**Kick-off memo: remote-controlled tracked slope mower**

A machinery rental firm wants a radio-controlled rotary mower on tracks for road banks, dams and orchards too steep for a person with a machine. Hirers are often first-time users. They will hit posts, run onto stumps and bring it back dirty. We plan for 300 machines a year.

What it has to do:

- Cut a 600 mm swath in rough grass and light scrub, with the cutting height set from the handset between 50 and 140 mm.
- Work on banks of up to 45 degrees, up, down and across, and stay parked there with the power off.
- Travel at about 3 km/h, also when climbing.
- Work all day away from mains power, and be ready again within minutes of running down.
- Pass an 1100 mm gate and fit the firm's trailer bay: at most 1250 mm long and 800 mm high.
- Weigh no more than 280 kg ready to work.
- Survive coming to rest with its whole weight on its cutting deck.
- Carry an emergency stop to ISO 13850. Losing the radio must stop it too, and nothing may restart by itself.
- Hold back thrown stones at front and rear.
- Stand being hosed down after every hire.
- Let depot staff change blades and other wearing parts with hand tools. Bumpers that get bent must unbolt.

We are a medium-sized maker of grounds-care machines. We have welding, machining, tube, sheet-metal and coating shops and an assembly hall. Our regular suppliers cover plastics and rubber moulding, forgings, iron and light-alloy castings, extrusions, gears, springs, hydraulics, engines, wiring and electronics.

Please come back with a layout, the sums behind it, and an honest list of what still has to be proved.

**Design reasoning**

## What a 45 degree bank asks

I budget 210 kg, but adding up the pieces gives about 241 kg dry, or 244 kg fuelled. The drives are sized for 244 kg.

- **Climb:** with a rolling loss of 0.1, each sprocket needs 244 x 9.81 x (0.707 + 0.071) x 0.105 / 2 = 98 Nm.
- **Parked:** 244 x 9.81 x 0.707 x 0.105 / 2 = 89 Nm each.
- **Tipping nose-up:** the centre of mass is estimated 316 mm ahead of the rear idlers, 264 mm high with the deck down and 293 mm with it up. It tips at atan(316/264) = 50 degrees, or 47 with the deck up.
- **Tipping nose-down:** the front idlers are about 469 mm ahead of that centre and 10 mm off the ground. With the deck up it rocks 2 degrees onto them, and tips at atan(469/283) - 2 = 57 degrees.
- **Tipping sideways:** the tracks' outer edges are 475 mm from the middle, so atan(475/293) = 58 degrees.

Nose-up decides the layout: batteries sit low, and starts are ramped to 0.3 m/s².

## Where the power comes from and where it sits

| Choice | Taken | Alternative, and why it loses |
|---|---|---|
| Energy | Petrol engine for the blade; generator and batteries for the tracks | All battery: 7.5 kW for six hours is 45 kWh, or 300 kg at 150 Wh/kg, more than the whole machine may weigh |
| Engine | On the lifting deck, blade on its crankshaft | On the frame: a 7.5 kW belt would have to follow 122 mm of lift |
| Track drive | Motor behind a right-angle worm gearbox | In line: a 153 mm motor and a 100 mm gearbox reach to 77 mm from the middle, where the generator's plate rises, which reaches at least 92 mm to each side |
| Lift | Two hydraulic cylinders on one cross bar | Two electric screws: any difference in speed twists the linkage, while cylinders share one pressure |
| Cutter | Two swinging blades | Fixed bar: a stump's blow goes straight into the crankshaft |

The price of this layout is that the lift carries the engine, and the centre of mass rises with it.

## Getting 98 Nm to each track

A 1100 W motor gives 3.5 Nm at 3000 rpm. Through 40:1 at an assumed 73% that is 102 Nm at 75 rpm. The 11-tooth sprocket moves 660 mm of track a turn, so the speed is 2.97 km/h.

The size 63 gearbox is rated 108 Nm at 2800 rpm and 185 Nm at 500 rpm. The 170 Nm peak is for starts and turns, 3 s at most. The worm does not reliably lock itself, so a spring-applied brake of 4 Nm on each motor holds 4 x 40 = 160 Nm.

The 25 mm shaft, counted as only 21 mm round at its keyseats, sees 16 x 170,000 / (π x 21³) = 93 MPa of shear. With 4 kN on the sprocket, 23 mm beyond the keyseat's inner end, bending adds 32 x 4000 x 23 / (π x 21³) = 101 MPa. Together that is 190 MPa, under C45's yield of about 300 at this diameter. The shaft turns under this bending, so fatigue at the keyseats has to be worked out too. The outer 6205 bearing then takes 4 x 131.5 / 99 = 5.3 kN, against a static rating of about 7.8 kN. The gearbox alone locates the shaft endways; the 6205 has 1 mm of room behind its outer ring.

## Wheels inside the track

Each track is 130 mm wide, with 37 links of 60 mm. Idlers run between its guide horns and twin rollers outside them. There are no springs: at 3 km/h I prefer fewer joints to wash and grease. The front axle slides 40 mm in slots, 25 back for fitting and 15 forward for stretch, pushed by M10 studs.

The beam is a 4 mm folded channel welded to a 5 mm side wall. A 40 mm box tube ties both sides behind the deck.

## A deck that carries its engine

Four 115 mm arms form a parallelogram. They swing 64 degrees and move the blades from 40 to 162 mm above ground in 8 s.

- **Lifting:** about 58 kg on level arms needs 58 x 9.81 x 0.115 = 65 Nm. Two 30 mm cylinders at 30 bar give 2 x 2.12 kN x 42 mm = 178 Nm on their shortest lever.
- **Grounded:** the machine weighs about 2400 N, but the deck's own 58 kg does not pass through the lift, so 2300 N is on the safe side. Under the raised deck it puts 2300 x 97.5 / (2 x 42) = 2.7 kN on each rod. On the 452 mm² rod side that is 59 bar, in a 100 bar cylinder held by check valves.

The 3 mm deck's skirts and lips are welded at all eight corners into one rim. With open corners the flat top alone would carry the engine out to the lugs. The sides end 12 mm below the blades. Front and rear lips stand 30 mm above them to let grass through, behind chain curtains.

At 3000 rpm each blade pulls with 6.6 kN. It hangs 14.5 mm below the carrier, so its 20 mm bush shank, bored 12.5, sees 6600 x 14.5 / 666 = 144 MPa in bending, about half of C45's yield. What a stone's or stump's blow adds isn't worked out yet, and must be before release.

## What is made how at 300 a year

| Pieces | Material | Process | What it asks of the shape |
|---|---|---|---|
| Walls, beams, deck, mount, tray | S235, 3 to 5 mm | Laser, brake, MIG | Tabs and flanges instead of machined brackets |
| Control box, tank, hood | DC01, 1.5 mm | Laser, brake, weld | Bends in place of seams |
| Cage and bumpers | S235 tube 25 x 1.5 | Bent or sawn, notched | One bend radius, 50 mm |
| Sprockets, idlers, roller wheels, carriers | Ductile iron | Sand cast, then machined | Tapered faces, stock on seats |
| Shafts, stubs, blade hub, blade bushes | C45 | Turned | Shoulders that set positions |
| Blade carrier | S355, 10 mm | Laser, bored in one set-up | Pilot and bush seats true to each other |
| Blades | Wear steel 450 HB | Laser, bent, ground | Wide bend radius |
| Pulleys | Aluminium 6061-T6 | Turned, broached | Grooves open to the tool |
| Relay board | FR4 | Etched, placed | Varnished |

Bought: engine, generator, motors, gearboxes, tracks, bearings, cylinders, power pack, batteries, switches, radio, lamps and chain.

## Stop circuit, leads and hoses

Two 12 V 20 Ah batteries feed the tracks; a third starts the engine. The stop button opens the main contactor, drops a self-holding relay and earths the ignition. Downhill the motors generate and could keep their driver alive, so the driver's enable lies across the contactor's coil and falls with it. The brakes then close. Only the reset button rearms it. A lost radio also opens the contactor and earths the ignition; the controller's program, which isn't in the model yet, must hold both until a reset, even when the signal returns.

Three conduits run from the box to the engine bay. Leads to the deck are longest with the deck down and hang in loops as it rises. Oil hoses pass forward of the raised silencer.

## Assembly and depot work

The chassis is welded and coated, then takes wheels, lift and deck. The engine goes on from above and the rotor from below. Tray, track drives, tracks, batteries, box and tank follow, then bumpers, cage, curtains and hood.

The battery pan drops on four screws. The belt is changed through a two-part hatch under the deck. Each blade hangs on one screw.

## Check against the brief

| Target | Verdict |
|---|---|
| 600 mm cut | Width met: blade corners run on a 600 mm circle; rough grass and light scrub to be tested |
| Height 50 to 140 mm | Met: 40 to 162 |
| 45 degree banks | Missed when the brakes close while backing down: they can pull 2 x 160 / 0.105 = 3050 N, and with the deck raised 1690 x 316 / 293 = 1820 N tips it, if the tracks grip that well. The rear idlers must move aft, at nearly 1 degree per 10 mm, until it stays upright then; how far, and the longer tracks and beams, have to be worked out. Otherwise to be tested: needs a grip coefficient of 1.0, and only 2 degrees remain nose-up with the deck raised, or 1 during a ramped start. Steel spikes must help the rubber on wet grass |
| Parked, power off | Brakes met, 160 against 89 Nm; grip to be tested |
| About 3 km/h | Met on the level, 2.97; to be tested on climbs |
| All day off mains | Missed after long climbs: drained batteries take far longer than minutes to recharge, so charged spare battery pans go with each machine, and their change must be timed. One lasts 20 Ah / (104 - 54 A) = 24 minutes of climbing at best; a day on a long bank must show how many it takes. Otherwise to be tested; the 3.8 litre tank refills in minutes |
| 1100 x 1250 x 800 mm | Met: 964 x 1097 x 709 |
| 280 kg | Met by estimate, 244 fuelled; to be weighed |
| Resting on the deck | Cylinders met, 59 of 100 bar; deck and linkage to be tested |
| ISO 13850, radio loss | Missed: wired for it, but the blade's brake and a yellow ground behind the stop button are still missing; to be tested with them |
| Thrown stones | To be tested: both curtains end about 34 mm above ground, and the blades go down to 40. The front rod lies 50 mm lower than the rear one and carries six links: eight from the rear one's height would reach 201 mm when grass sweeps them back, and the raised blades are 182 away. Six reach 151, with the blades 172 away, and the bumper stays 5 mm ahead of the rod for posts. The front comb ends 172 mm above ground; whether tall grass rises again behind it is to be tested too. So are stumps 172 to 263 mm high: they pass under the bumper's tube and strike comb and rod, and if these bend 172 - 151 = 21 mm aft, the swept chains reach the raised blades. For up to 3 s the tracks can push with 2 x 170 / 0.105 = 3240 N, if they grip that well, against a 2 mm comb, so a stiffer one has to be worked out |
| Hosing down | To be tested: sealed bearings, grommets, drained box |
| Depot work | To be tested; roller wheels are pressed on, so a worn one is changed with its whole carrier, on two screws |
| Bumpers unbolt | Rear met, on two screws; front missed: it is welded to the cage, and both come off together on six. Screws must replace those welds; the joint's stiffness has to be worked out |

Weak spots still open, each to be settled before release:

- The gearbox has little in hand on a full climb; its rating at 3000 rpm must be confirmed, and so must the 170 Nm peak when turning at that speed.
- Two motors at rated load draw 104 A and the generator gives 54, so long climbs drain the batteries.
- Full cutting and full charging together ask about 7.5 + 2.1 = 9.6 kW of a 9.2 kW engine. The generator's regulator must cut back then, which shortens the 24 minutes of climbing.
- The deck's nearest natural frequency is estimated at 41 Hz, and the engine runs at 50. How far it shakes, and how much stiffer deck and mount must be, have to be worked out.
- The engine maker must confirm lubrication at 45 degrees.

Gravest of all: the blade turns whenever the engine runs; its run-down time is unmeasured. An electric clutch with a brake must stop it apart from the engine, with every emergency stop and when the radio is lost; its room and weight on the deck have to be worked out.

The model that follows does not have these changes yet; all of them must be made before any machine is released. What they add to the 244 kg must stay within about 10 kg, or a full climb asks more than the motors' 102 Nm. That counts on the assumed 73%: at 70% they give 98 Nm and nothing may be added, so the gearbox's efficiency must be measured first.

design.py (build123d, millimetres) builds the pieces and their assembly, and ends with product, the parts list, where each made piece names the folder of its shop programs. Its other words: bodies: what moves as one, the first standing still; joins: how the copies of a body hold; joints: a tree, each at 0 in the pose drawn; stops: copies that meet at the end of a range; loops: pins that close a linkage; couples: gears, screws, belts and cables; cables: drawn only; order: each copy with the way it comes from, and how far; show: about six seconds of the product at work; yearly: how many are made in a year; spec: the ratings, loads, sizes and flows of such a product; drives: what moves each axis; tools: tool points with their payload. Part 1 of 6:

FILE: design.py
"""Radio-controlled tracked slope mower, 600 mm cut. x to the right, y forward, z up."""
import functools
import math

from build123d import *


SIDES = (1, -1)  # right, left
UP, DOWN, FORE, AFT, RIGHT, LEFT = (0, 0, 1), (0, 0, -1), (0, 1, 0), (0, -1, 0), (1, 0, 0), (-1, 0, 0)
STANDING = (Align.CENTER, Align.CENTER, Align.MIN)
HANGING = (Align.CENTER, Align.CENTER, Align.MAX)
PITCH = {3: 0.5, 4: 0.7, 5: 0.8, 6: 1, 8: 1.25, 10: 1.5, 12: 1.75, 16: 2}  # ISO coarse threads
CLEAR = {3: 3.4, 4: 4.5, 5: 5.5, 6: 6.6, 8: 9, 10: 11, 12: 13.5}  # clearance holes
CORE = {3: 2.5, 4: 3.3, 5: 4.2, 6: 5, 8: 6.8, 10: 8.5, 12: 10.2, 16: 14}  # tap drills
CLINCH_HOLE = {3: 4.2, 6: 8.7}
WASHER = {5: (5.3, 10, 1), 6: (6.4, 12, 1.6), 8: (8.4, 16, 1.6), 10: (10.5, 20, 2), 12: (13, 24, 2.5)}  # ISO 7089
LARGE_WASHER = {8: (8.4, 21, 4), 10: (10.5, 36, 3), 12: (13, 30, 6)}
PLAY = 1  # at each side of what slides in between bent or welded plates; shims fill it

# Tracks: 130 x 60 x 37
TRACK_X, TRACK_W, TRACK_PITCH, TRACK_LINKS = 410, 130, 60, 37
TREAD_H, BAND_T = 14, 10
CORE_R, CORE_SUNK, HORN_H, HORN_GAP, HORN_W = 10, 0.5, 22, 32, 10
POCKET_W, POCKET_DEPTH = 20, 12  # the teeth enter pockets between the cores; the idlers run on the rails beside them
CROWN_W, CROWN_H, CROWN_PAD, SEAM_W = 28, 4, (30, 22, 1.5), 1  # the tread's middle strip, its pads and the mould's seam
SIPE_W, SIPE_DEPTH, SIPES = 2, 1.2, (19, 25, 31, 36, 45, 52, 58)  # grooves in the lugs, from the track's middle
TREAD_LUG = [(-8, 11), (2, 11), (2, 27), (10, 42), (21, 48), (21, 64), (9, 64), (7, 53), (-4, 38), (-21, 38), (-21, 22), (-8, 22)]  # along, across
ROLLER_R, ROLLER_W = 64, 24
AXLE_Z = TREAD_H + BAND_T + ROLLER_R
IDLER_R, IDLER_W = ROLLER_R, HORN_GAP - 2
REAR_IDLER_Y, FRONT_IDLER_Z = -322, AXLE_Z + 10
BOGIE_Y, ROLLER_SPAN = 65, 270
ROLLER_YS = (BOGIE_Y - ROLLER_SPAN / 2, BOGIE_Y + ROLLER_SPAN / 2)
CARRIER_HOLES = (-47, 90)  # from the roller's axle
CARRIER_T, CARRIER_TAP = 22, 18
HUB_D, HUB_W, HUB_RIB_D = 62, 36, 40  # round two 6204 bearings
B6204, B6205, SEAT_PRESS = (20, 47, 14), (25, 52, 15), 0.02  # N7 seats
AXLE_COLLAR_D, SPACER_BORE = 27, 20.2
ROLLER_RIM, ROLLER_HUB_L, ROLLER_CAP_D = 28, 34, 40  # from the track's middle to the rim; hub length; cap seat
ROLLER_SEAT_L, ROLLER_SEAT_D, ROLLER_PRESS, CAP_PRESS = 28, 19, 0.04, 0.08  # the wheel is reamed and its axle ground; the cap is turned
SPROCKET_Y, SPROCKET_Z, SPROCKET_TEETH = -130, 335, 11
SPROCKET_R = SPROCKET_TEETH * TRACK_PITCH / (2 * math.pi) - BAND_T / 2  # under the band
SPROCKET_W, SPROCKET_HUB, SPROCKET_HUB_R, SPROCKET_FACE = POCKET_W - 2, (-25, 17), 26, (4, 14)  # the hub's ends and the web's faces, from the teeth's middle
SPROCKET_GAP_R, SPROCKET_GAP_FLOOR, TOOTH_R = 13, 22, 7
OPENING_R, OPENING_W, OPENING_ARC = 47, 34, (-63, -1)
SPROCKET_WASHER = (CLEAR[10], 44, 4)
DRAFT = 2  # of sand castings

# Chassis
WALL_X, WALL_T = 330, 5
WALL_OUT = WALL_X + WALL_T
REAR_Y, FRONT_Y, PLATE_T = -468, 524, 3
WALL_TOP_REAR, WALL_TOP_FRONT, WALL_LOW_REAR, WALL_LOW_FRONT = 402, 350, 212, 237
LEDGE_Z, LEDGE_W, GRILLE_LOW = 441, 34, 295
FRONT_TOP, FRONT_FOOT = 376, 15  # the foot is turned aft, and stiffens the plate under the power pack
FRONT_VENT_X, FRONT_HOLES, FRONT_SLIT, FRONT_SLIT_PITCH = 261, (80, 355), (14, 3), 10  # two holes: apart, height; five slits between them
VENTS, VENT_D, VENT_PITCH, VENT_SPOKE, VENT_ROWS = 11, 46, 54, 4, (331, 388)
BEAM_W, BEAM_T, BEAM_TOP, BEAM_LOW, BEAM_ENDS = 120, 4, 134, 50, (-354, 497)
BEAM_OUT = WALL_OUT + BEAM_W
WALL_LAP, WALL_LAP_SHORT, WALL_LAP_LAND = 38, 14, 20  # on the beam: in full beside the gussets and the cross tube, short between them
TENSION_TRAVEL, TENSION_SLACK, TENSION_LUG_Y, TENSION_LUG_T = 40, 25, 378, 8
TENSION_BLOCK, TENSION_BLOCK_REAR, AXLE_SINK = (44, 40, 25), 31, (20, 13)  # its rear face, from the axle; counterbore for the axle's screw
STUD_D, STUD_L, STUD_OUT, STUD_TAP = 10, 100, 15, 12  # the stud stands out from the beam, and is screwed into the block
GUSSET_Y, GUSSET, FRONT_GUSSET_Y, FRONT_GUSSET = 59, (100, 110), 318, (60, 64)  # place; wide, high
CROSS_TUBE, CROSS_TUBE_WALL, CROSS_TUBE_VENT, CROSS_TUBE_AT = 40, 2, 6, (-256, 120)  # it ties the track beams behind the deck
TRAY_Z, TRAY_REAR, TRAY_FRONT, TRAY_SHELF_Y, TRAY_HALF = 255, -411, -242, -118, 195
TRAY_BOLTS, TRAY_SHOULDER = ((-313, 310), (-272, 284)), 30
TRAY_GROMMET, TRAY_GROMMET_HOLE, TRAY_LEADS = (150, 380), 32, (-6, 6)  # the starter's two leads pass the tray's wall

# Batteries. They hang low in a pan, which is lowered with them on four screws and drawn out under the rear curtain
BATTERY, BATTERY_ROOM, BATTERY_Y, TERMINAL_INSET = (181, 77, 167), (3, 4), -321, 12  # 12 V 20 Ah; room for their tolerance and swelling
BATTERY_XS = [k * (BATTERY[0] + BATTERY_ROOM[0]) for k in (-1, 0, 1)]
PAN_Z, PAN_T, PAN_LIPS, PAN_EAR = 153, 2, (30, 90), 322  # rear and front lip
PAN_HALF, PAN_DEPTH = 1.5 * (BATTERY[0] + BATTERY_ROOM[0]), BATTERY[1] + BATTERY_ROOM[1]
PAN_OPENING, PAN_SCREWS = (600, 90), [(s * 311, BATTERY_Y + u * 26) for s in SIDES for u in SIDES]
PAD, PAD_FITTED, PAD_YS = (540, 10, 10), 7, (-7, 29)  # foam strips under the clamp; y from the batteries' middle
BATTERY_PAD = (100, 50, 4)  # foam on both ends of the middle battery takes up the room between them
CLAMP_X, CLAMP_Z, CLAMP_REAR, CLAMP_DROP = 289, PAN_Z + PAN_T + BATTERY[2] + PAD_FITTED, -14, 28
CLAMP_SPACER = (12, 2.5, CLAMP_Z - TRAY_Z)  # tube, wall, length: the clamp is screwed down tight on it, with its foam squeezed
BATTERY_FUSES, FUSE, FUSE_SCREWS, FUSE_Y = {"Fuse holder": 0, "Starter fuse": 150}, (84, 30, 22), 60, 11  # on the clamp, beside the plus terminals
PLUG, PLUG_LAP, PLUG_POLES, PLUG_AT, PLUG_SCREW_X = (63.5, 46.5, 20.6), 23, 21, (155, -386.5), 22  # the sockets' outer ends

# Chain curtains
CHAIN_D, CHAIN_P, CHAIN_W, CHAIN_LINKS, CHAIN_STRANDS, CHAIN_STEP = 4, 25, 16, 8, 28, 23.4
FRONT_CHAIN_LINKS = 6  # on a lower rod: swept back by the grass, it stays short of the raised blades
CURTAIN_Z, CURTAIN_ROD_D, CURTAIN_ROD_L = 235, 6, 706
CURTAIN_ZS = (CURTAIN_Z, CURTAIN_Z - (CHAIN_LINKS - FRONT_CHAIN_LINKS) * CHAIN_P)  # rear and front: both curtains end at one height
CURTAIN_YS = (TRAY_REAR + PLATE_T + CURTAIN_ROD_D / 2 + 0.1, 572)
SADDLE_XS, SADDLE_H, COMB_T = [k * 7 * CHAIN_STEP for k in (-1, 0, 1)], 18, 2
CHAIN_XS = [(k - (CHAIN_STRANDS - 1) / 2) * CHAIN_STEP for k in range(CHAIN_STRANDS)]

# Track drive: size 63 worm gearbox, 40:1, with its side face on the wall
GEAR_CENTRES, GEAR_RATIO, WORM_D, WORM_L, WORM_WHEEL_W = 63, 40, 25, 135, 30
GEAR_CASE_W, GEAR_CASE_HALF, GEAR_HUB_D, GEAR_HUB_L = 103, 72, 45, 112  # size 63: the wheel's case over its side faces and from the axis; the hollow output
GEAR_FACE_D, GEAR_PCD, GEAR_TAP = 110, 95, 14  # size 63 side face, tapped M8
GEAR_X = WALL_X - GEAR_CASE_W / 2
GEAR_W, GEAR_FLANGE_Y, GEAR_FOOT_Y, GEAR_FOOT_L, GEAR_FOOT_HOLES = 76, -80, -11, 118, (56, 92)  # the worm's case; the motor's face and the top foot's middle, from the output axis
MOTOR_W, MOTOR_L, MOTOR_HOLES, MOTOR_SHAFT = 84, 153, 68, 14
MOTOR_BELL, MOTOR_CAP_W, MOTOR_CAP_SCREW, MOTOR_TIE_BOLT = (123, 133), 78, (33, 22), (38.5, 23)  # the end bell, from and to; the cap covers Hall sensors and brake
BRAKE_D, BRAKE_ENDS = 72, (124, 150)
MOTOR_SOCKET, MOTOR_SOCKET_D, MOTOR_PLUG_L = (-55, 120), 24, 30  # inboard, under the box
GEAR_BOSS, GEAR_CAP = (-10, GEAR_CENTRES + 9), (34, 3)
SHAFT_D, SHAFT_COLLAR_D, SHAFT_KEY, SHAFT_KEY_L = 25, 31, (8, 7, 4), 32  # DIN 6885: width, height, depth in the shaft
BEARING_X = TRACK_X + SPROCKET_HUB[0] - B6205[2]
SHAFT_FROM, SHAFT_TO = GEAR_X - GEAR_HUB_L / 2 + 1, TRACK_X + SPROCKET_HUB[1] - 1
SHAFT_KEY_XS = (GEAR_X + 12, TRACK_X - 7)
SHAFT_KEYWAY, SHAFT_TAP, AXLE_TAP = 3.3, 20, 24
HOUSING_D, HOUSING_FLANGE_D, HOUSING_FLANGE_T, HOUSING_BORE = 64, 115, 8, 44
HOUSING_SHOULDER, HOUSING_RELIEF = 5, 56  # behind the bearing's shoulder it is bored out, and takes the hollow output's end
BEARING_END_ROOM = 1  # behind the 6205's outer ring: the bearing stops on the shaft's collar, and the gearbox alone locates the shaft
GEAR_PILOT_D, GEAR_PILOT_L = 65, 5  # H8 recess in the side face: the housing's spigot passes the wall and centres the gearbox on the 6205

# Deck lift
FRONT_PIVOT, REAR_PIVOT = (388, 287), (80, 271)
LEVER_L, TIE_LEVER_L = 100, 74
ARM_L, ARM_ANGLE, LINK_T = 115, 32, 10  # the arms point aft and down
CRANK_HUB_D, CRANK_HUB_L, CRANK_BOSS_R = 40, 102, 27
PAD_D, PAD_T, SHELF_T = 70, 3, 8
BUSH = (30, 34, 26, 42, 2)  # bore, outside, length, flange, its thickness
CRANK_PLAY = 0.8  # at each end of a hub
CRANK_HUB_X = WALL_X - PAD_T - CRANK_PLAY - BUSH[4] - CRANK_HUB_L
STUB_L = CRANK_HUB_L + 2 * (BUSH[4] + CRANK_PLAY)
STUB_HEAD, STUB_SPIGOT, STUB_SCREW, STUB_TAP = (36, 8), (20, 2.5), 16, 30  # hexagon; pilot in the pad. At 55 kN the screw keeps the shoulder shut up to 300 Nm
FRONT_LEVER_X, ARM_X, LUG_X, LUG_T = 294.5, 314, 305, 8
PIN_D, CROSS_BAR_D, TIE_X, SHIM, BAR_WASHER = 12, 18, 242, (10.1, 16, 2), (10.5, 30, 2.5)
ROD_END_FEMALE_D = 10  # bore in the ball (H7)
ROD_END_FEMALE_TH = 10  # thread
ROD_END_FEMALE_B = 14  # ball width
ROD_END_FEMALE_C = 10.5  # eye width
ROD_END_FEMALE_HEAD = 28  # eye diameter
ROD_END_FEMALE_BALL = 19.05  # ball diameter
ROD_END_FEMALE_H = 43  # ball's centre to the end of the shank
ROD_END_FEMALE_TL = 20  # thread length
ROD_END_FEMALE_NECK = 15  # shank diameter
ROD_END_FEMALE_AF = 17  # hexagon across flats
ROD_END_FEMALE_HEX = 6.5  # hexagon length
TIE_L = math.dist(FRONT_PIVOT, REAR_PIVOT)
TIE_PINS = [(y, z + TIE_LEVER_L) for y, z in (FRONT_PIVOT, REAR_PIVOT)]
TIE_SHOULDER = ROD_END_FEMALE_B + SHIM[2]
CYLINDER_X, CYLINDER_BASE, CYLINDER_D, CYLINDER_BORE, CYLINDER_ROD, CYLINDER_STROKE = 278, (200, 325), 36, 30, 18, 80
CYLINDER_PORTS, CYLINDER_EYE_W, ROD_EYE_W, ROD_EYE_BORE = (27, 125), 20, 32, 16
CRANK_PIN = (FRONT_PIVOT[0], FRONT_PIVOT[1] + LEVER_L)
CYLINDER_L = math.dist(CYLINDER_BASE, CRANK_PIN)
EAR_T, EAR_H = 5, 25
PACK_Z, PACK_HOLES = 280, 50

# Deck and rotor
ENGINE_Y, ENGINE_Z, ENGINE_BOLTS = 100, 170, 144
DECK_TOP, DECK_T, DECK_HALF_W, DECK_HALF_L, DECK_CORNER = 120, 3, 321, 314, 90
DECK_SKIRT, DECK_LIP = 92, 50  # the sides and corners end 12 mm below the blades; front and rear stand 30 mm above them, behind the curtains, and let the grass in and out
DECK_SEAM_REACH = 1  # each flange runs on past the top's corner, until its inner edge all but meets the next one for the weld
MOUNT_T, MOUNT_HALF, MOUNT_FOOT, MOUNT_ENDS, MOUNT_BOLT_YS = 3, 125, 40, (-310, 115), (-250, 85)
MOUNT_BOLT_X = MOUNT_HALF + 24
HATCH_HALF, HATCH_ENDS, HATCH_LAP, HATCH_T, GUARD_T = 86, (-275, 88), 27, 1.5, 1.5  # the belt is changed through it; its two halves come off past the rotor
HATCH_SCREWS = [(s * x, y) for s in SIDES for x, y in ((22, HATCH_ENDS[0] - 16), (HATCH_HALF + 16, -190), (HATCH_HALF + 16, 10), (22, HATCH_ENDS[1] + 16))]
CRANKSHAFT_D, CRANKSHAFT_KEY, CRANKSHAFT_SHOULDER, CRANKSHAFT_END = 25.4, 6.35, 160, 85  # 1 inch, 1/4 inch key, 7/16-20 end thread
CRANKSHAFT_KEYWAY, GENERATOR_KEY, GENERATOR_KEYWAY = 3, 5, 2.3
BELT_Z, BELT_W, BELT_H, BELT_PITCH_H, BELT_CENTRES = 144, 13, 8, 3.3, 227.9  # cogged V-belt AX 750
ENGINE_PULLEY_D, GENERATOR_PULLEY_D, PULLEY_W, PULLEY_LOW, GROOVE_DEPTH = 125, 80, 20, 131, 12
GROOVE_W, GROOVE_ANGLES = 11, {ENGINE_PULLEY_D: 38, GENERATOR_PULLEY_D: 34}  # ISO 4183, profile A: width at the pitch line; the belt's flanks close as it bends
GENERATOR_D, GENERATOR_H, GENERATOR_SHAFT, GENERATOR_BOLTS = 116, 125, 17, 68
SLIDE_SLACK, SLIDE_TAKE_UP, GENERATOR_PLATE_T = 20, 25, 4  # the generator's plate slides toward the engine to fit the belt, and away to tension it
GENERATOR_Z, GENERATOR_PLATE_HALF, GENERATOR_PLATE_ENDS = ENGINE_Z + GENERATOR_PLATE_T, 92, (-62, 85)
SLIDE_SCREW_X, SLIDE_SCREW_Y = 77, 15
SLIDE_SCREWS = [(u * SLIDE_SCREW_X, v * SLIDE_SCREW_Y - BELT_CENTRES) for u in SIDES for v in SIDES]
JACK_X, JACK_H, JACK_TAB_Y, JACK_LUG_T, JACK_L = 107, 16, 14, 8, 70  # y from the generator
JACK_LUG_Y = JACK_TAB_Y + SLIDE_SLACK + 2
CLIP_DS, CLIP_REACH, CLIP_T = {"Cable clip": 12, "Lead clip": 16}, 20, 2  # P-clips: bore, from the screw to the cable, strap with its rubber
CLIP_SCREWS = [(-175, -130), (-175, 170), (175, -170)]  # on the deck
CUT_W, BLADE_Z, BLADE_T, BLADE_W, BLADE_PIVOT_R = 600, 40, 5, 60, 180
BLADE_TIP = math.sqrt((CUT_W / 2) ** 2 - (BLADE_W / 2) ** 2) - BLADE_PIVOT_R
BLADE_EDGE_FROM, BLADE_BEVEL, BLADE_LAND, BLADE_BORE, BLADE_BUSH_BORE = 40, 30, 0.5, 28, 12.5
BLADE_PLAY, BLADE_BUSH_FLANGE, BLADE_SHANK_D, BLADE_SPACER_D, BLADE_SCREW_HEAD = 0.3, (44, 3), 20, 40, 26.9  # the shank takes the pull into the carrier; the screw lies flush and only clamps
BAR_Z, BAR_T, BAR_W, BAR_END_W, BAR_PCD = 57, 10, 80, 64, 70  # each blade pulls with 6.6 kN at 3000 rpm
BLADE_HUB_D, BLADE_FLANGE_D, BLADE_FLANGE_T, BLADE_PILOT_D, CRANKSHAFT_WASHER = 48, 90, 12, 40, (11.5, 50, 5)

# Control box
BOX_HALF, BOX_REAR, BOX_FRONT, BOX_TOP, BOX_CHAMFER, BOX_T = 245, -481, -225, 659, 60, 1.5
BOX_KNEE = BOX_TOP - BOX_CHAMFER
FLOOR_Z = LEDGE_Z + BOX_T
SLOPE = Plane((0, BOX_REAR, BOX_KNEE), x_dir=RIGHT, z_dir=(0, -1, 1))  # the panel's face; y runs up it
PANEL_V = BOX_CHAMFER / math.sqrt(2)
COVER_SCREW_XS, COVER_SCREW_V, COVER_SCREW_Y = (-229, 0, 229), 15, BOX_FRONT - 17
SEAL, SEAL_GAP, SEAL_FLANGE, FRONT_FLANGE, COVER_TAB = (6, 2), 1.5, 12, 30, 24  # sponge tape round the rim; the rivet nuts' heads stop the cover
DRAIN_D, DRAINS = 5, [(s * 234, y) for s in SIDES for y in (BOX_REAR + 11, BOX_FRONT - 11)]
LEAD_HOLE, LEAD_D = 10, 4  # grommets of the beacons' and lamps' leads
TAB_X, TAB_W, TAB_T, TAB_HOLE = 175, 30, 4, 17
ISOLATOR_X, BUTTON_XS, STOP_X = -111, (-30, 26, 82), 138
METER_XS, PORT_XS, METER_Z, METER_CUT, PORT_SCREWS = (66, 141), (0, 209), 563, (58.5, 28.5), 28
BEACON_X, BEACON_Y, BEACON_SCREWS = 158, -331, 102
CONDUIT_HOLE, RECEIVER_Y, RECEIVER_ZS = (-273, 605), -294, (521, 560)
CONDUIT, CONDUIT_PITCH, CONDUIT_BEND, CONDUIT_RUNS = (12.2, 13.6, 15.8), 3.6, 52, (-14, 8, 40)  # bore, root, crest; straight inside, outside and past the bend
BUNDLE = Plane((BOX_T / 2 - BOX_HALF, *CONDUIT_HOLE), z_dir=(-3, 1, -0.8), x_dir=(0.35, 0.42, -0.7875))  # the conduits leave along z and bend toward x
BUNDLE_SEATS = [(10, 0), (-5, 8.7), (-5, -8.7)]
GROMMET_HOLE, GROMMET_X, GROMMET_Y = 50, 195, -432
FLOOR_LEADS = {  # where they pass the floor's grommets, and their diameters
    "plus": ((-185, -438), 9), "minus": ((-203, -442), 9), "left motor": ((-200, -422), 12), "starter": ((185, -438), 8), "battery 3": ((203, -442), 8), "right motor": ((200, -422), 12)}
AERIAL_AT, AERIAL_STUD = (-200, BOX_FRONT, 630), 13
BOARD, BOARD_HOLES, BOARD_AT, STANDOFF_H = (160, 90, 1.6), (150, 80), (135, -315), 8
SOCKETS = {  # on the board, from its middle
    "supply": (-60, -37), "contactor": (-44, -37), "solenoid": (-30, -37), "stop": (-11, -37), "start button": (10, -37), "engine stop button": (25, -37), "reset button": (40, -37),
    "lift": (-56, 37), "engine": (-30, 37), "charge": (-12, 37), "left beacon": (8, 37), "right beacon": (24, 37), "receiver": (46, 37)}
FLOOR_UNITS = {  # place, screws apart
    "Motor driver": ((-120, -320), 180), "Generator fuse": ((-95, -425), FUSE_SCREWS), "Contactor": ((-10, -425), 64), "Starter solenoid": ((90, -425), 56),
    "Control fuses": ((40, -386), 40), "Socket fuses": ((40, -456), 40)}

# Fuel tank
TANK_HALF, TANK_REAR, TANK_FRONT, TANK_H, TANK_T, TANK_FOOT, TANK_FLOOR = 150, -209, -122, 160, 1.5, 30, 4
TANK_BOLT_X, TANK_BOLT_Y = TANK_HALF + 17, -160
NECK_AT, NECK_D, NECK_BORE, NECK_H, NECK_THREAD = (-61, -178), 42, 34, 52, 12  # M42 x 2
OUTLET_AT, OUTLET_D, OUTLET_H, OUTLET_THREAD, OUTLET_PITCH = (0, -170), 24, 8, 16, 1.5  # in the top: a weighted hose hangs from the tap and follows the petrol on a slope
TAP_H, TAP_PLUG, TAP_BORE, TAP_SPIGOT, TAP_BARB = 26, (10, 8), 4.5, (7.3, 24), (7, 16)  # plug: across, its foot; spigot: across, down; barb: forward, up
SPIGOT_D, SPIGOT_ENDS, BARB_D, BARB_AT = 8, (5, 22), 9, 15  # for a 7 mm fuel hose
PICK_UP, PICK_UP_BORE, PICK_UP_GRIP = (13, 22), 7, 12  # the hose is stretched 4 % over its spigots
PICK_UP_END = OUTLET_H + TANK_H - TANK_FLOOR - TANK_T - 3 - PICK_UP[1]  # the hose's end below the tap; the weight swings 3 above the floor

# Cage and bumpers
TUBE_D, TUBE_WALL, TUBE_BEND, NOTCH_D, NOTCH_SHORT = 25, 1.5, 50, 25.4, 7
FOOT_T, FOOT_BOLT_X, POST_X, POST_Y = 5, 308, 277, -485
RAIL_Z, LOOP_Z = 648, 569
KNEE, PEAK, LOOP_BEND, CORNER = (274, -112, RAIL_Z), (176, 256, 638), (364, -412, LOOP_Z), (323, 450, LOOP_Z)
RAIL_SETBACK, HOOD_RAIL_SHARE, HOOD_RAIL_X = 13, 0.14, 163  # the rail meets the side loop behind its mitred corner; the hood rail leaves it past the peak
KNEE_TUBE, KNEE_TUBE_Y, KNOB_X = (40, 20), -124, 190
HOOP_HALF, HOOP_SHOULDER, HOOP_TOP_HALF, HOOP_H, BUMPER_POST_X = 371, 70, 250, 120, 177
HORN_X, HORN_TIP, FRONT_BAR_HALF = 400, (469, -404), 412
BUMPER_BOLT, END_PLATE_X, END_PLATE_T = (305, 328), 256, 4
BUMPER_Z, REAR_BUMPER_Y, FRONT_BUMPER_Y, FRONT_BUMPER_Z = 272, REAR_Y - END_PLATE_T - TUBE_D / 2, 568, 276
CHEEK_X, CHEEK_T, CHEEK_BOLTS = WALL_OUT + PLAY, 6, ((503, 326), (503, 256))
NOSE_TOP, BROW_SHARE = (186, 476, 563), 0.66  # where the nose tube bends down; how far up the outer struts it ends
OUTER_STRUT_X, INNER_STRUT_XS = 218, (66, 175)  # on the hoop; on the hoop and on the nose tube
NOSE_T, PANEL_RISE, PANEL_CHIN, PANEL_TOPS = 1.5, 14, (53, 38), (140, 150)  # the panel's front stands out from the struts; its lower corner; its top, and that of its sides
WING_TOPS, LAMP_AT = (168, 92), (161, 59)  # at the inner and at the outer strut
LAMP_BODY, LAMP_PIVOT, LAMP_BRACKET_T, LAMP_STUD, LAMP_LEAD, LAMP_DIP = (70, 44, 26), 34, 2, 14, (-14, 20), 10  # the beams point 10 degrees down
NOSE_LOW = Vector(0, FRONT_BUMPER_Y, FRONT_BUMPER_Z + HOOP_H)
NOSE_WAY, WING_WAY = [Vector(0, *top[1:]) - NOSE_LOW for top in (NOSE_TOP, CORNER)]
NOSE, WING = [Plane(NOSE_LOW, x_dir=LEFT, z_dir=Vector(LEFT).cross(way)).offset(TUBE_D / 2) for way in (NOSE_WAY, WING_WAY)]  # on the inner and on the outer struts' fronts; y runs up them

# Hood: the corners of its inside, on the right
HOOD_T, RIVET_NUT_H, RIVET_NUT_D = 1.5, 1.5, 9
HOOD_REAR, HOOD_CREASE, HOOD_NOSE = Vector(214, -73, 686.5), Vector(138, 241, 686.5), Vector(150, 456, 604)
HOOD_FOOT = Vector(240, -98, RAIL_Z + KNEE_TUBE[1] / 2 + RIVET_NUT_H)
HOOD_VENT_Y, HOOD_RAYS = 88, 25
HOOD_RINGS = ((108, 16), (90, 14), (74, 12), (60, 10), (48.5, 8), (39, 6), (31, 5), (24, 4), (18, 2.8))  # radius, hole
HANDLE_HOLES = 94
KNUCKLE_BORE, KNUCKLE_D, KNUCKLE_L, HINGE_X, HINGE_LUG_T, HINGE_GRIP = 8.5, 15, 20, 126, 4, 30
RIB_T, RIB_DEPTH = 3, 22
HOOD_OPEN = 135  # 58 degrees past its balance, so that it stays open on any rated slope


# ---------------------------------------------------------------- features

def at(origin, z=UP, x=None):
    """A place whose z axis points along z."""
    return Plane(origin, x_dir=x or (FORE if abs(Vector(z).normalized().X) > 0.99 else RIGHT), z_dir=z).location


def outward(s, x, y, z, way=1, turn=0):
    """A place on side s whose z axis points outward (way -1: inward), with its x axis turned up from forward."""
    return at((s * x, y, z), (s * way, 0, 0), (0, math.cos(math.radians(turn)), math.sin(math.radians(turn))))


def upright(s, x, t, y=0, z=0, turn=0):
    """The place of a plate, t thick, that stands lengthwise on side s with its inner face at x."""
    return outward(1, x if s > 0 else -x - t, y, z, 1, turn)


def polar(r, angle, centre=(0, 0)):
    return centre[0] + r * math.cos(math.radians(angle)), centre[1] + r * math.sin(math.radians(angle))


def between(a, b, share):
    return Vector(a) + (Vector(b) - Vector(a)) * share


def flip(v):
    return Vector(-v.X, v.Y, v.Z)


def heading(a, b):
    return math.degrees(math.atan2(b[1] - a[1], b[0] - a[0]))


def outline(corners, plane=Plane.XY):
    """A face from corners (x, y) or (x, y, radius)."""
    face = Face(Wire.make_polygon([c[:2] for c in corners]))
    face = face if face.normal_at().Z > 0 else -face
    for c in corners:
        if len(c) > 2:
            face = face.fillet_2d(c[2], [face.vertices().sort_by_distance((*c[:2], 0))[0]])
    return plane * face


def turned(profile, mode=Mode.ADD):
    """Revolves (radius, height) corners about z."""
    revolve(outline(profile, Plane.XZ), Axis.Z, mode=mode)


def folded(line, t, plane, r=None):
    """The section of a sheet, t thick, that lies to the left of the line and is bent to the inside radius r."""
    r, points = r or t, [Vector(*p) for p in line]
    ways = [(b - a).normalized() for a, b in zip(points, points[1:])]
    near, far = [], []
    for k, p in enumerate(points):
        before, after = ways[max(k - 1, 0)], ways[min(k, len(ways) - 1)]
        q = p + Vector(UP).cross(before + after) * (t / (1 + before.dot(after)))
        turn = before.cross(after).Z
        near.append((p.X, p.Y, *([r + t * (turn > 0)] if abs(turn) > 1e-6 else [])))
        far.append((q.X, q.Y, *([r + t * (turn < 0)] if abs(turn) > 1e-6 else [])))
    return outline(near + far[::-1], plane)


def fold(plane, a, b, angle, t, r=None):
    """Adds a bend along the edge a-b of the sheet that lies on the plane, to the right of the edge; up is positive. Gives the flange's plane, with x along a-b."""
    r, a, b, n = r or t, plane.from_local_coords(Vector(*a)), plane.from_local_coords(Vector(*b)), plane.z_dir
    axis = Axis(a + n * (t + r if angle > 0 else -r), (b - a) * math.copysign(1, angle))
    revolve(Face(Wire.make_polygon([a, b, b + n * t, a + n * t])), axis, abs(angle))
    swing = lambda v: v.rotate(Axis((0, 0, 0), axis.direction), abs(angle))
    return Plane(axis.position + swing(a - axis.position), x_dir=b - a, z_dir=swing(n))


def fold_facets(facets, bends, t, spare=None):
    """Adds a sheet that is folded down from the first of its four-cornered facets, whose corners run clockwise from outside. bends: (facet, edge, next facet).
    spare: what further bends take from an edge, by (facet, edge). Gives each facet's plane and its flat corners."""
    gap, relief, flats = 0.25, 4, {}
    planes = {name: Plane(f[0], x_dir=f[1] - f[0], z_dir=(f[2] - f[1]).cross(f[1] - f[0])) for name, f in facets.items()}
    angle = lambda one, other: planes[one].z_dir.get_angle(planes[other].z_dir)
    insets = {(name, edge): gap * (edge % 2) for name in facets for edge in range(4)} | (spare or {})
    for parent, edge, child in bends:
        insets[parent, edge] = insets[child, 0] = t * math.tan(math.radians(angle(parent, child)) / 2)
    for name, corners in facets.items():
        points, flats[name] = [planes[name].to_local_coords(v) for v in corners], []
        inward = [(q - p).normalized().cross(Vector(UP)) for p, q in zip(points, points[1:] + points[:1])]
        for k, p in enumerate(points):
            m, n, u, v = inward[k - 1], inward[k], insets[name, (k - 1) % 4], insets[name, k]
            det = m.X * n.Y - m.Y * n.X
            flats[name].append((p.X + (u * n.Y - v * m.Y) / det, p.Y + (v * m.X - u * n.X) / det))
    first = next(iter(facets))
    extrude(outline(flats[first], planes[first]), amount=t)
    for parent, edge, child in bends:
        ends = [Vector(*flats[parent][k % 4]) for k in (edge, edge + 1)]
        way = (ends[1] - ends[0]).normalized()
        fold(planes[parent], tuple(ends[0] + way * relief)[:2], tuple(ends[1] - way * relief)[:2], -angle(parent, child), t)
        extrude(outline(flats[child], planes[child]), amount=t)
    return planes, flats


def holes(plane, d, points, depth=12):
    """Round holes square to the plane, depth to each side of it."""
    with Locations(*[plane.location * Location(p) for p in points]):
        Cylinder(d / 2, 2 * depth, mode=Mode.SUBTRACT)


def drill_depth(d, thread):
    return thread + 3 * PITCH[d]


def tapped(place, d, thread):
    """A blind tapped hole down the place's z axis, with the drill's point."""
    depth, r = drill_depth(d, thread), CORE[d] / 2
    section = outline([(0, 0), (d / 2, 0), (d / 2, -thread), (r, -thread), (r, -depth), (0, -depth - r * math.tan(math.radians(31)))], Plane.XZ)
    add(place * Solid.revolve(section, 360, Axis.Z), mode=Mode.SUBTRACT)


def keyway(width, to, length=200):
    """A broached keyway along z, on the +x side of the bore."""
    Box(to, width, length, align=(Align.MIN, Align.CENTER, Align.CENTER), mode=Mode.SUBTRACT)


def square(side):
    return [(u * side / 2, v * side / 2) for u in SIDES for v in SIDES]


def lean(height):
    return height * math.tan(math.radians(DRAFT))


# ---------------------------------------------------------------- running gear

def track_wheels(front_y):
    """Centre and radius of the track's cord line on each wheel, and the angles between which it lies there."""
    wheels = [((SPROCKET_Y, SPROCKET_Z), SPROCKET_R + BAND_T / 2)] + [(c, ROLLER_R + BAND_T / 2) for c in ((REAR_IDLER_Y, AXLE_Z), (ROLLER_YS[1], AXLE_Z), (front_y, FRONT_IDLER_Z))]
    leaves = [heading(a, b) - math.degrees(math.acos((r - q) / math.dist(a, b))) for (a, r), (b, q) in zip(wheels, wheels[1:] + wheels[:1])]
    return [(c, r, leaves[k - 1] % 360, leaves[k - 1] % 360 + (leaves[k] - leaves[k - 1]) % 360) for k, (c, r) in enumerate(wheels)]


def track_runs(front_y):
    wheels = track_wheels(front_y)
    return [(c, r, on, off, r * math.radians(off - on), math.dist(polar(r, off, c), polar(q, off, d))) for (c, r, on, off), (d, q, _, _) in zip(wheels, wheels[1:] + wheels[:1])]


def taut_idler_y():
    y = BEAM_ENDS[1]
    for _ in range(30):
        y -= (sum(arc + run for *_, arc, run in track_runs(y)) - TRACK_LINKS * TRACK_PITCH) / 2
    return y


FRONT_IDLER_Y = taut_idler_y()
SPROCKET_PHASE = track_wheels(FRONT_IDLER_Y)[0][2]  # the first core lies where the track meets the sprocket


def link_place(s):
    """The place s along the cord line: x points outward, y along the track."""
    for c, r, on, off, arc, run in track_runs(FRONT_IDLER_Y):
        if s <= arc + run:
            angle = on + math.degrees(min(s, arc) / r)
            return Location(polar(r, angle, c), angle) * Location((0, max(s - arc, 0), 0))
        s -= arc + run


def loop_face(wheels, out):
    """The face inside a band round (centre, radius, on, off) wheels, out beyond their radii."""
    edges = []
    for (c, r, on, off), (d, q, _, _) in zip(wheels, wheels[1:] + wheels[:1]):
        edges += [Edge.make_three_point_arc(*[polar(r + out, a, c) for a in (on, (on + off) / 2, off)]), Edge.make_line(polar(r + out, off, c), polar(q + out, off, d))]
    return Face(Wire(edges))


def make_track():
    wheels, links = track_wheels(FRONT_IDLER_Y), [link_place(k * TRACK_PITCH) for k in range(TRACK_LINKS)]
    face, crown, (pad_l, pad_w, pad_h) = BAND_T / 2, BAND_T / 2 + CROWN_H, CROWN_PAD
    with BuildPart() as tread:
        for s in SIDES:
            extrude(outline([(v, s * u) for v, u in TREAD_LUG], Plane.YZ), amount=face + TREAD_H + 1, taper=7)
    with BuildPart() as pad:  # over the tooth's pocket, with crossed ribs
        Box(2 * pad_h + 4, pad_l, pad_w)
        for s in SIDES:
            Box(2 * pad_h + 6, pad_l - 2, 1.5, rotation=(s * 36, 0, 0))
    with BuildPart() as core:
        with Locations((CORE_SUNK + CORE_R - face, 0, 0)):
            Cylinder(CORE_R, POCKET_W + 2)
        Box(2 * (crown - 1), 3 * CORE_R, TRACK_W, mode=Mode.INTERSECT)
        for s in SIDES:
            extrude(outline([(-1, -14), (-1, 14), (-face - HORN_H, 6, 3), (-face - HORN_H, -6, 3)], Plane.XY.offset(s * HORN_GAP / 2)), amount=s * HORN_W)
    with BuildPart() as p:
        extrude(loop_face(wheels, face), amount=TRACK_W / 2, both=True)
        extrude(loop_face(wheels, crown), amount=CROWN_W / 2, both=True)
        extrude(loop_face(wheels, crown + SEAM_W), amount=SEAM_W / 2, both=True)
        with Locations(*links):
            add(tread.part)
        with Locations(*[link_place((k + 0.5) * TRACK_PITCH) * Location((crown - 2, 0, 0)) for k in range(TRACK_LINKS)]):
            add(pad.part)
        extrude(loop_face(wheels, face + TREAD_H), amount=TRACK_W, both=True, mode=Mode.INTERSECT)
        sipe = loop_face(wheels, face + TREAD_H + 1) - loop_face(wheels, face + TREAD_H - SIPE_DEPTH)
        extrude([Plane.XY.offset(s * u) * sipe.face() for s in SIDES for u in SIPES], amount=SIPE_W / 2, both=True, mode=Mode.SUBTRACT)
        extrude(loop_face(wheels, -face), amount=TRACK_W, both=True, mode=Mode.SUBTRACT)
        extrude(loop_face(wheels, POCKET_DEPTH - face), amount=POCKET_W / 2, both=True, mode=Mode.SUBTRACT)
        with Locations(*links):
            add(core.part)
    return p.part


def sprocket_casting():
    """The mould parts at the teeth's outer face."""
    half, hub, (low, high), (back, face) = SPROCKET_W / 2, SPROCKET_HUB_R, SPROCKET_HUB, SPROCKET_FACE
    tip, parting = SPROCKET_R + POCKET_DEPTH - 1, Plane.XY.offset(SPROCKET_W / 2)
    with BuildPart() as p:
        with BuildSketch(parting) as teeth:
            Circle(tip)
            with PolarLocations(SPROCKET_R + CORE_SUNK + lean(half) + SPROCKET_GAP_R, SPROCKET_TEETH):  # the cores' rubber beds on the middle of each gap's floor
                SlotCenterToCenter(SPROCKET_GAP_FLOOR, 2 * SPROCKET_GAP_R, rotation=90, mode=Mode.SUBTRACT)
            fillet([v for v in teeth.vertices() if abs(Vector(v).length - tip) < 0.01], TOOTH_R)
        extrude(amount=-SPROCKET_W)
        draft(p.faces().filter_by(Plane.XY, reverse=True), parting, -DRAFT)
        Cylinder(92, 2 * SPROCKET_W, mode=Mode.SUBTRACT)
        turned([(0, low), (hub - 1, low), (hub, back, 3), (87, back, 3), (88, -half), (94, -half), (94, half), (84, half, 6), (77, face, 6), (hub + 3, face), (hub + 2, high), (0, high)])
        with BuildSketch(parting) as openings:
            for turn in (0, 180):
                SlotArc(Edge.make_circle(OPENING_R, start_angle=OPENING_ARC[0] + turn, end_angle=OPENING_ARC[1] + turn), OPENING_W)
        for opening in openings.sketch.faces():
            for side in (opening, -opening):
                extrude(side, amount=face - half + 1, taper=-DRAFT, mode=Mode.SUBTRACT)
    return p.part


def make_sprocket():
    low, high, r = *SPROCKET_HUB, SHAFT_D / 2
    with BuildPart() as p:
        add(sprocket_casting())
        turned([(0, low), (r + 0.5, low), (r, low + 0.5), (r, high - 0.5), (r + 0.5, high), (0, high)], Mode.SUBTRACT)
        turned([(15, low), (40, low), (40, low + 5), (15, low + 5)], Mode.SUBTRACT)  # leaves a nose for the bearing's inner ring; the keyway breaks through it
        keyway(SHAFT_KEY[0], r + SHAFT_KEYWAY)
    return p.part


def make_sprocket_washer():
    return ring(*SPROCKET_WASHER)

def make_drive_shaft():
    r, collar, length = SHAFT_D / 2, SHAFT_COLLAR_D / 2, SHAFT_TO - SHAFT_FROM
    a, b = GEAR_X + GEAR_HUB_L / 2 - SHAFT_FROM, BEARING_X - SHAFT_FROM
    slip, seat = r - 0.01, r + 0.005
    with BuildPart() as p:
        turned([(0, 0), (slip - 1, 0), (slip, 1), (slip, a), (collar, a), (collar, b), (seat, b), (seat, b + B6205[2] - 1), (slip, b + B6205[2]), (slip, length - 1), (slip - 1, length), (0, length)])
        tapped(at((0, 0, 0), DOWN), 10, SHAFT_TAP)
        tapped(at((0, 0, length)), 10, SHAFT_TAP)
        with BuildSketch(Plane.YZ.offset(r - SHAFT_KEY[2])):
            with Locations(*[(0, x - SHAFT_FROM) for x in SHAFT_KEY_XS]):
                SlotOverall(SHAFT_KEY_L, SHAFT_KEY[0], rotation=90)
        extrude(amount=10, mode=Mode.SUBTRACT)
    return p.part


def make_bearing_housing():
    seat, bore, spigot, floor = (B6205[1] - SEAT_PRESS) / 2, HOUSING_BORE / 2, GEAR_PILOT_D / 2 - 0.015, BEARING_X - WALL_OUT
    top, flange, body, end = floor + B6205[2] + 2, HOUSING_FLANGE_D / 2, HOUSING_D / 2, 0.5 - WALL_T - GEAR_PILOT_L
    relief, back = HOUSING_RELIEF / 2, floor - HOUSING_SHOULDER
    with BuildPart() as p:
        turned([(relief, end), (spigot - 0.8, end), (spigot, end + 0.8), (spigot, 0), (flange, 0), (flange, HOUSING_FLANGE_T), (body, HOUSING_FLANGE_T),
                (body, top - 1), (body - 1, top), (seat + 1, top), (seat, top - 1), (seat, floor - BEARING_END_ROOM), (bore, floor - BEARING_END_ROOM), (bore, back), (relief, back)])
        holes(Plane.XY, CLEAR[8], square(GEAR_PCD / math.sqrt(2)))
    return p.part


def bearing_seats():
    """Seats for two 6204 bearings, one from each side of a hub."""
    half, seat, floor = HUB_W / 2, (B6204[1] - SEAT_PRESS) / 2, HUB_W / 2 - B6204[2]
    side = [(HUB_RIB_D / 2, floor), (seat, floor), (seat, half - 0.5), (seat + 0.5, half), (0, half)]
    turned([(r, -z) for r, z in side[::-1]] + side, Mode.SUBTRACT)


def idler_casting():
    hub, half = HUB_D / 2, IDLER_W / 2
    side = [(IDLER_R, half), (59, half), (58, 3.5, 3), (hub + 1, 3.5, 3), (hub, HUB_W / 2), (0, HUB_W / 2)]
    with BuildPart() as p:
        turned([(c[0], -c[1], *c[2:]) for c in side[::-1]] + side)
    return p.part


def make_idler():
    with BuildPart() as p:
        add(idler_casting())
        bearing_seats()
    return p.part


IDLER_AXLE_L = BEAM_W - 2 * (BEAM_T + PLAY)
IDLER_COLLAR_L = TRACK_X - HUB_W / 2 - WALL_OUT - BEAM_T - PLAY


def make_idler_axle():
    r, collar, length = B6204[0] / 2 - 0.005, AXLE_COLLAR_D / 2, IDLER_AXLE_L - 0.5
    with BuildPart() as p:
        turned([(0, 0), (collar - 1, 0), (collar, 1), (collar, IDLER_COLLAR_L), (r, IDLER_COLLAR_L), (r, length - 1), (r - 1, length), (0, length)])
        tapped(at((0, 0, 0), DOWN), 12, AXLE_TAP)
        tapped(at((0, 0, length)), 12, AXLE_TAP)
    return p.part


def sleeve(bore, outside, length, edge=0.3):
    a, b = bore / 2, outside / 2
    with BuildPart() as p:
        turned([(a, 0), (b, 0), (b, length - edge), (b - edge, length), (a + edge, length), (a, length - edge)])
    return p.part


def make_bearing_spacer():
    return sleeve(SPACER_BORE, AXLE_COLLAR_D, HUB_W - 2 * B6204[2])


def make_idler_spacer():
    return sleeve(SPACER_BORE, AXLE_COLLAR_D, IDLER_AXLE_L - IDLER_COLLAR_L - HUB_W)


CARRIER_TOP = BEAM_TOP - BEAM_T - AXLE_Z


def carrier_casting(stock=0):
    (a, b), top = CARRIER_HOLES, CARRIER_TOP + stock
    with BuildPart() as p:
        web = outline([(a - 13, top), (a - 13, 10, 6), (-18, -16), (18, -16), (48, 10, 20), (b + 13, 10, 6), (b + 13, top)])
        for face in (web, -web):
            extrude(face, amount=CARRIER_T / 2, taper=DRAFT)
        for turn in (0, 180):
            Cone(HUB_D / 2 + lean(HUB_W / 2), HUB_D / 2 - lean(stock), HUB_W / 2 + stock, rotation=(turn, 0, 0), align=STANDING)
        fillet([edge for edge in p.edges().filter_by(GeomType.CIRCLE) if abs(abs(edge.center().Z) - CARRIER_T / 2) < 0.01 and abs(edge.radius - HUB_D / 2) < 1], 3)
    return p.part


def make_roller_carrier():
    with BuildPart() as p:
        add(carrier_casting(2))
        with Locations((0, CARRIER_TOP - 50, 0)):
            Box(300, 100, HUB_W, mode=Mode.INTERSECT)  # milled pad and hub faces
        bearing_seats()
        for x in CARRIER_HOLES:
            tapped(at((x, CARRIER_TOP, 0), FORE), 10, CARRIER_TAP)
    return p.part


ROLLER_AXLE_HALF, ROLLER_JOURNAL_D = HUB_W / 2 + ROLLER_SEAT_L - 1, B6204[0] + 0.01


def make_roller_axle(stock=0):
    collar, seat, press = HUB_W / 2 - B6204[2], ROLLER_JOURNAL_D / 2 + stock, (ROLLER_SEAT_D + ROLLER_PRESS) / 2 + stock
    end = ROLLER_AXLE_HALF
    side = [(AXLE_COLLAR_D / 2, collar), (seat, collar), (seat, HUB_W / 2 - 1), (press, HUB_W / 2 - 0.3), (press, end - 1), (press - 0.6, end), (0, end)]
    with BuildPart() as p:
        turned([(r, -z) for r, z in side[::-1]] + side)
    return p.part


def roller_casting():
    a = ROLLER_RIM - HUB_W / 2
    b = a + ROLLER_W
    with BuildPart() as p:
        turned([(0, 0), (21, 0), (22, a + 6, 3), (58, a + 6, 2), (59, a), (ROLLER_R, a), (ROLLER_R, b), (59, b), (58, a + 12, 3), (29, a + 12, 3), (28, ROLLER_HUB_L), (0, ROLLER_HUB_L)])
    return p.part


def make_roller_wheel():
    cap, r = ROLLER_CAP_D / 2, ROLLER_SEAT_D / 2
    with BuildPart() as p:
        add(roller_casting())
        turned([(0, 0), (r + 0.5, 0), (r, 0.5), (r, ROLLER_SEAT_L), (cap, ROLLER_SEAT_L), (cap, ROLLER_HUB_L - 0.5), (cap + 0.5, ROLLER_HUB_L), (0, ROLLER_HUB_L)], Mode.SUBTRACT)
        turned([(13.5, 0), (35, 0), (35, 3), (13.5, 3)], Mode.SUBTRACT)  # leaves a nose for the bearing's inner ring
    return p.part


def make_roller_cap():
    r = (ROLLER_CAP_D + CAP_PRESS) / 2
    with BuildPart() as p:
        turned([(0, -5), (r - 0.5, -5), (r, -4.2), (r, 0), (24, 0), (24, 3), (22, 5), (0, 5)])
    return p.part


# ---------------------------------------------------------------- chassis

def make_side_wall():
    lap, short = BEAM_TOP - WALL_LAP, BEAM_TOP - WALL_LAP_SHORT
    with BuildPart() as p:
        extrude(outline([(REAR_Y, WALL_TOP_REAR), (REAR_Y, GRILLE_LOW - 10), (-430, WALL_LOW_REAR, 15), (-330, WALL_LOW_REAR, 15), (-284, lap, 6), (326, lap, 8),
                         (326, WALL_LOW_FRONT, 20), (FRONT_Y, WALL_LOW_FRONT), (FRONT_Y, WALL_TOP_FRONT), (-10, WALL_TOP_FRONT, 30), (-70, WALL_TOP_REAR, 30)]), amount=WALL_T)
        for rear, front in ((CROSS_TUBE_AT[0] + CROSS_TUBE / 2, GUSSET_Y), (GUSSET_Y, FRONT_GUSSET_Y)):
            a, b = rear + WALL_LAP_LAND, front - WALL_LAP_LAND
            extrude(outline([(a, lap), (b, lap), (b, short, 15), (a, short, 15)]), amount=WALL_T, mode=Mode.SUBTRACT)
        holes(Plane.XY, GEAR_PILOT_D + 0.6, [(SPROCKET_Y, SPROCKET_Z)])
        holes(Plane.XY, CLEAR[8], [(SPROCKET_Y + u, SPROCKET_Z + v) for u, v in square(GEAR_PCD / math.sqrt(2))] + list(CHEEK_BOLTS))
        holes(Plane.XY, STUB_SCREW + 0.5, [FRONT_PIVOT, REAR_PIVOT])
        holes(Plane.XY, CLEAR[12], TRAY_BOLTS)
        holes(Plane.XY, CLEAR[6], [(CURTAIN_YS[0], CURTAIN_Z)])
    return p.part


def spoked_vents(plane, centres):
    with BuildSketch(plane) as vents:
        with Locations(*centres):
            Circle(VENT_D / 2)
            Rectangle(VENT_D + 2, VENT_SPOKE, mode=Mode.SUBTRACT)
            Rectangle(VENT_SPOKE, VENT_D + 2, mode=Mode.SUBTRACT)
    extrude(vents.sketch, amount=PLATE_T + 1, both=True, mode=Mode.SUBTRACT)


def make_rear_grille():
    with BuildPart() as p:
        extrude(folded([(PLATE_T, GRILLE_LOW), (PLATE_T, LEDGE_Z), (-LEDGE_W, LEDGE_Z)], PLATE_T, Plane.YZ), amount=WALL_X, both=True)
        spoked_vents(Plane.XZ, [((k - (VENTS - 1) / 2) * VENT_PITCH, z) for z in VENT_ROWS for k in range(VENTS)])
        holes(Plane.XZ, CLEAR[8], [(s * BUMPER_BOLT[0], BUMPER_BOLT[1]) for s in SIDES])
        holes(Plane.XY.offset(LEDGE_Z), CLEAR[8], [(s * FOOT_BOLT_X, POST_Y - REAR_Y) for s in SIDES])
    return p.part


def make_front_plate():
    apart, height = FRONT_HOLES
    with BuildPart() as p:
        extrude(folded([(-FRONT_FOOT, WALL_LOW_FRONT), (PLATE_T, WALL_LOW_FRONT), (PLATE_T, FRONT_TOP)], PLATE_T, Plane.YZ), amount=WALL_X, both=True)
        with BuildSketch(Plane.XZ):
            with Locations(*[(s * FRONT_VENT_X, height - FRONT_SLIT[0]) for s in SIDES]):
                with GridLocations(FRONT_SLIT_PITCH, 0, 5, 1):
                    SlotOverall(*FRONT_SLIT, rotation=90)
        extrude(amount=-PLATE_T, mode=Mode.SUBTRACT)
        holes(Plane.XZ, CLEAR[8], [(s * FRONT_VENT_X + u * apart / 2, height) for s in SIDES for u in SIDES] + [(s * PACK_HOLES / 2, PACK_Z) for s in SIDES])
    return p.part


def make_beam_right():
    """x from the inner flange, z from the floor."""
    mid, (rear, front), slot = TRACK_X - WALL_OUT, BEAM_ENDS, HORN_GAP + 2 * HORN_W + 6
    with BuildPart() as p:
        extrude(folded([(BEAM_W, BEAM_LOW), (BEAM_W, BEAM_TOP), (0, BEAM_TOP), (0, BEAM_LOW)], BEAM_T, Plane.XZ), amount=500, both=True)
        extrude(outline([(rear, BEAM_TOP + 1), (rear, BEAM_LOW, 32), (TENSION_LUG_Y, BEAM_LOW), (front, BEAM_LOW + 8, 36), (front, BEAM_TOP + 1)], Plane.YZ), amount=2 * BEAM_W, both=True, mode=Mode.INTERSECT)
        with BuildSketch(Plane.XY.offset(BEAM_TOP)):
            with Locations((mid, REAR_IDLER_Y), (mid, FRONT_IDLER_Y - TENSION_SLACK)):
                RectangleRounded(slot, 124, 8)
            with Locations((mid, front)):
                Rectangle(slot, 40)
            with Locations(*[(mid - ROLLER_RIM - ROLLER_W / 2, y) for y in ROLLER_YS]):
                RectangleRounded(ROLLER_W + 6, 106, 8)
            with Locations(*[(mid, y) for y in CARRIER_SCREW_YS]):
                Circle(CLEAR[10] / 2)
        extrude(amount=-BEAM_T, mode=Mode.SUBTRACT)
        with BuildSketch():
            with Locations(*[(mid + ROLLER_RIM + 16, y) for y in ROLLER_YS]):
                RectangleRounded(40, 2 * ROLLER_R + 18, 6)
        extrude(amount=BEAM_TOP, mode=Mode.SUBTRACT)
        with BuildSketch(Plane.YZ):
            with Locations((REAR_IDLER_Y, AXLE_Z)):
                Circle(12.3 / 2)
            with Locations((FRONT_IDLER_Y - TENSION_SLACK + TENSION_TRAVEL / 2, FRONT_IDLER_Z)):
                SlotCenterToCenter(TENSION_TRAVEL, 12.3)
        extrude(amount=BEAM_W, mode=Mode.SUBTRACT)
        holes(Plane.YZ.offset(BEAM_W), 14, [(BOGIE_Y, AXLE_Z)])
    return p.part


CARRIER_SCREW_YS = [y + s * v for y, s in zip(ROLLER_YS, SIDES) for v in CARRIER_HOLES]


def make_beam_left():
    with BuildPart() as p:
        add(mirror(make_beam_right(), Plane.YZ, mode=Mode.PRIVATE))
    return p.part


def gusset(wide, high):
    with BuildPart() as p:
        with BuildSketch():
            with BuildLine():
                Polyline((8, high), (0, high), (0, 12), (12, 0), (wide, 0), (wide, 8))
                RadiusArc((wide, 8), (8, high), 3 * wide)
            make_face()
        extrude(amount=WALL_T)
    return p.part


def make_gusset():
    return gusset(*GUSSET)


def make_front_gusset():
    return gusset(*FRONT_GUSSET)


def make_cross_tube():
    side, t = CROSS_TUBE, CROSS_TUBE_WALL
    with BuildPart() as p:
        with BuildSketch(Plane.YZ):
            RectangleRounded(side, side, 2 * t)
            RectangleRounded(side - 2 * t, side - 2 * t, t, mode=Mode.SUBTRACT)
        extrude(amount=WALL_X, both=True)
        holes(Plane.XY.offset(-side / 2), CROSS_TUBE_VENT, [(0, 0)], 2 * t)  # vent and drain
    return p.part
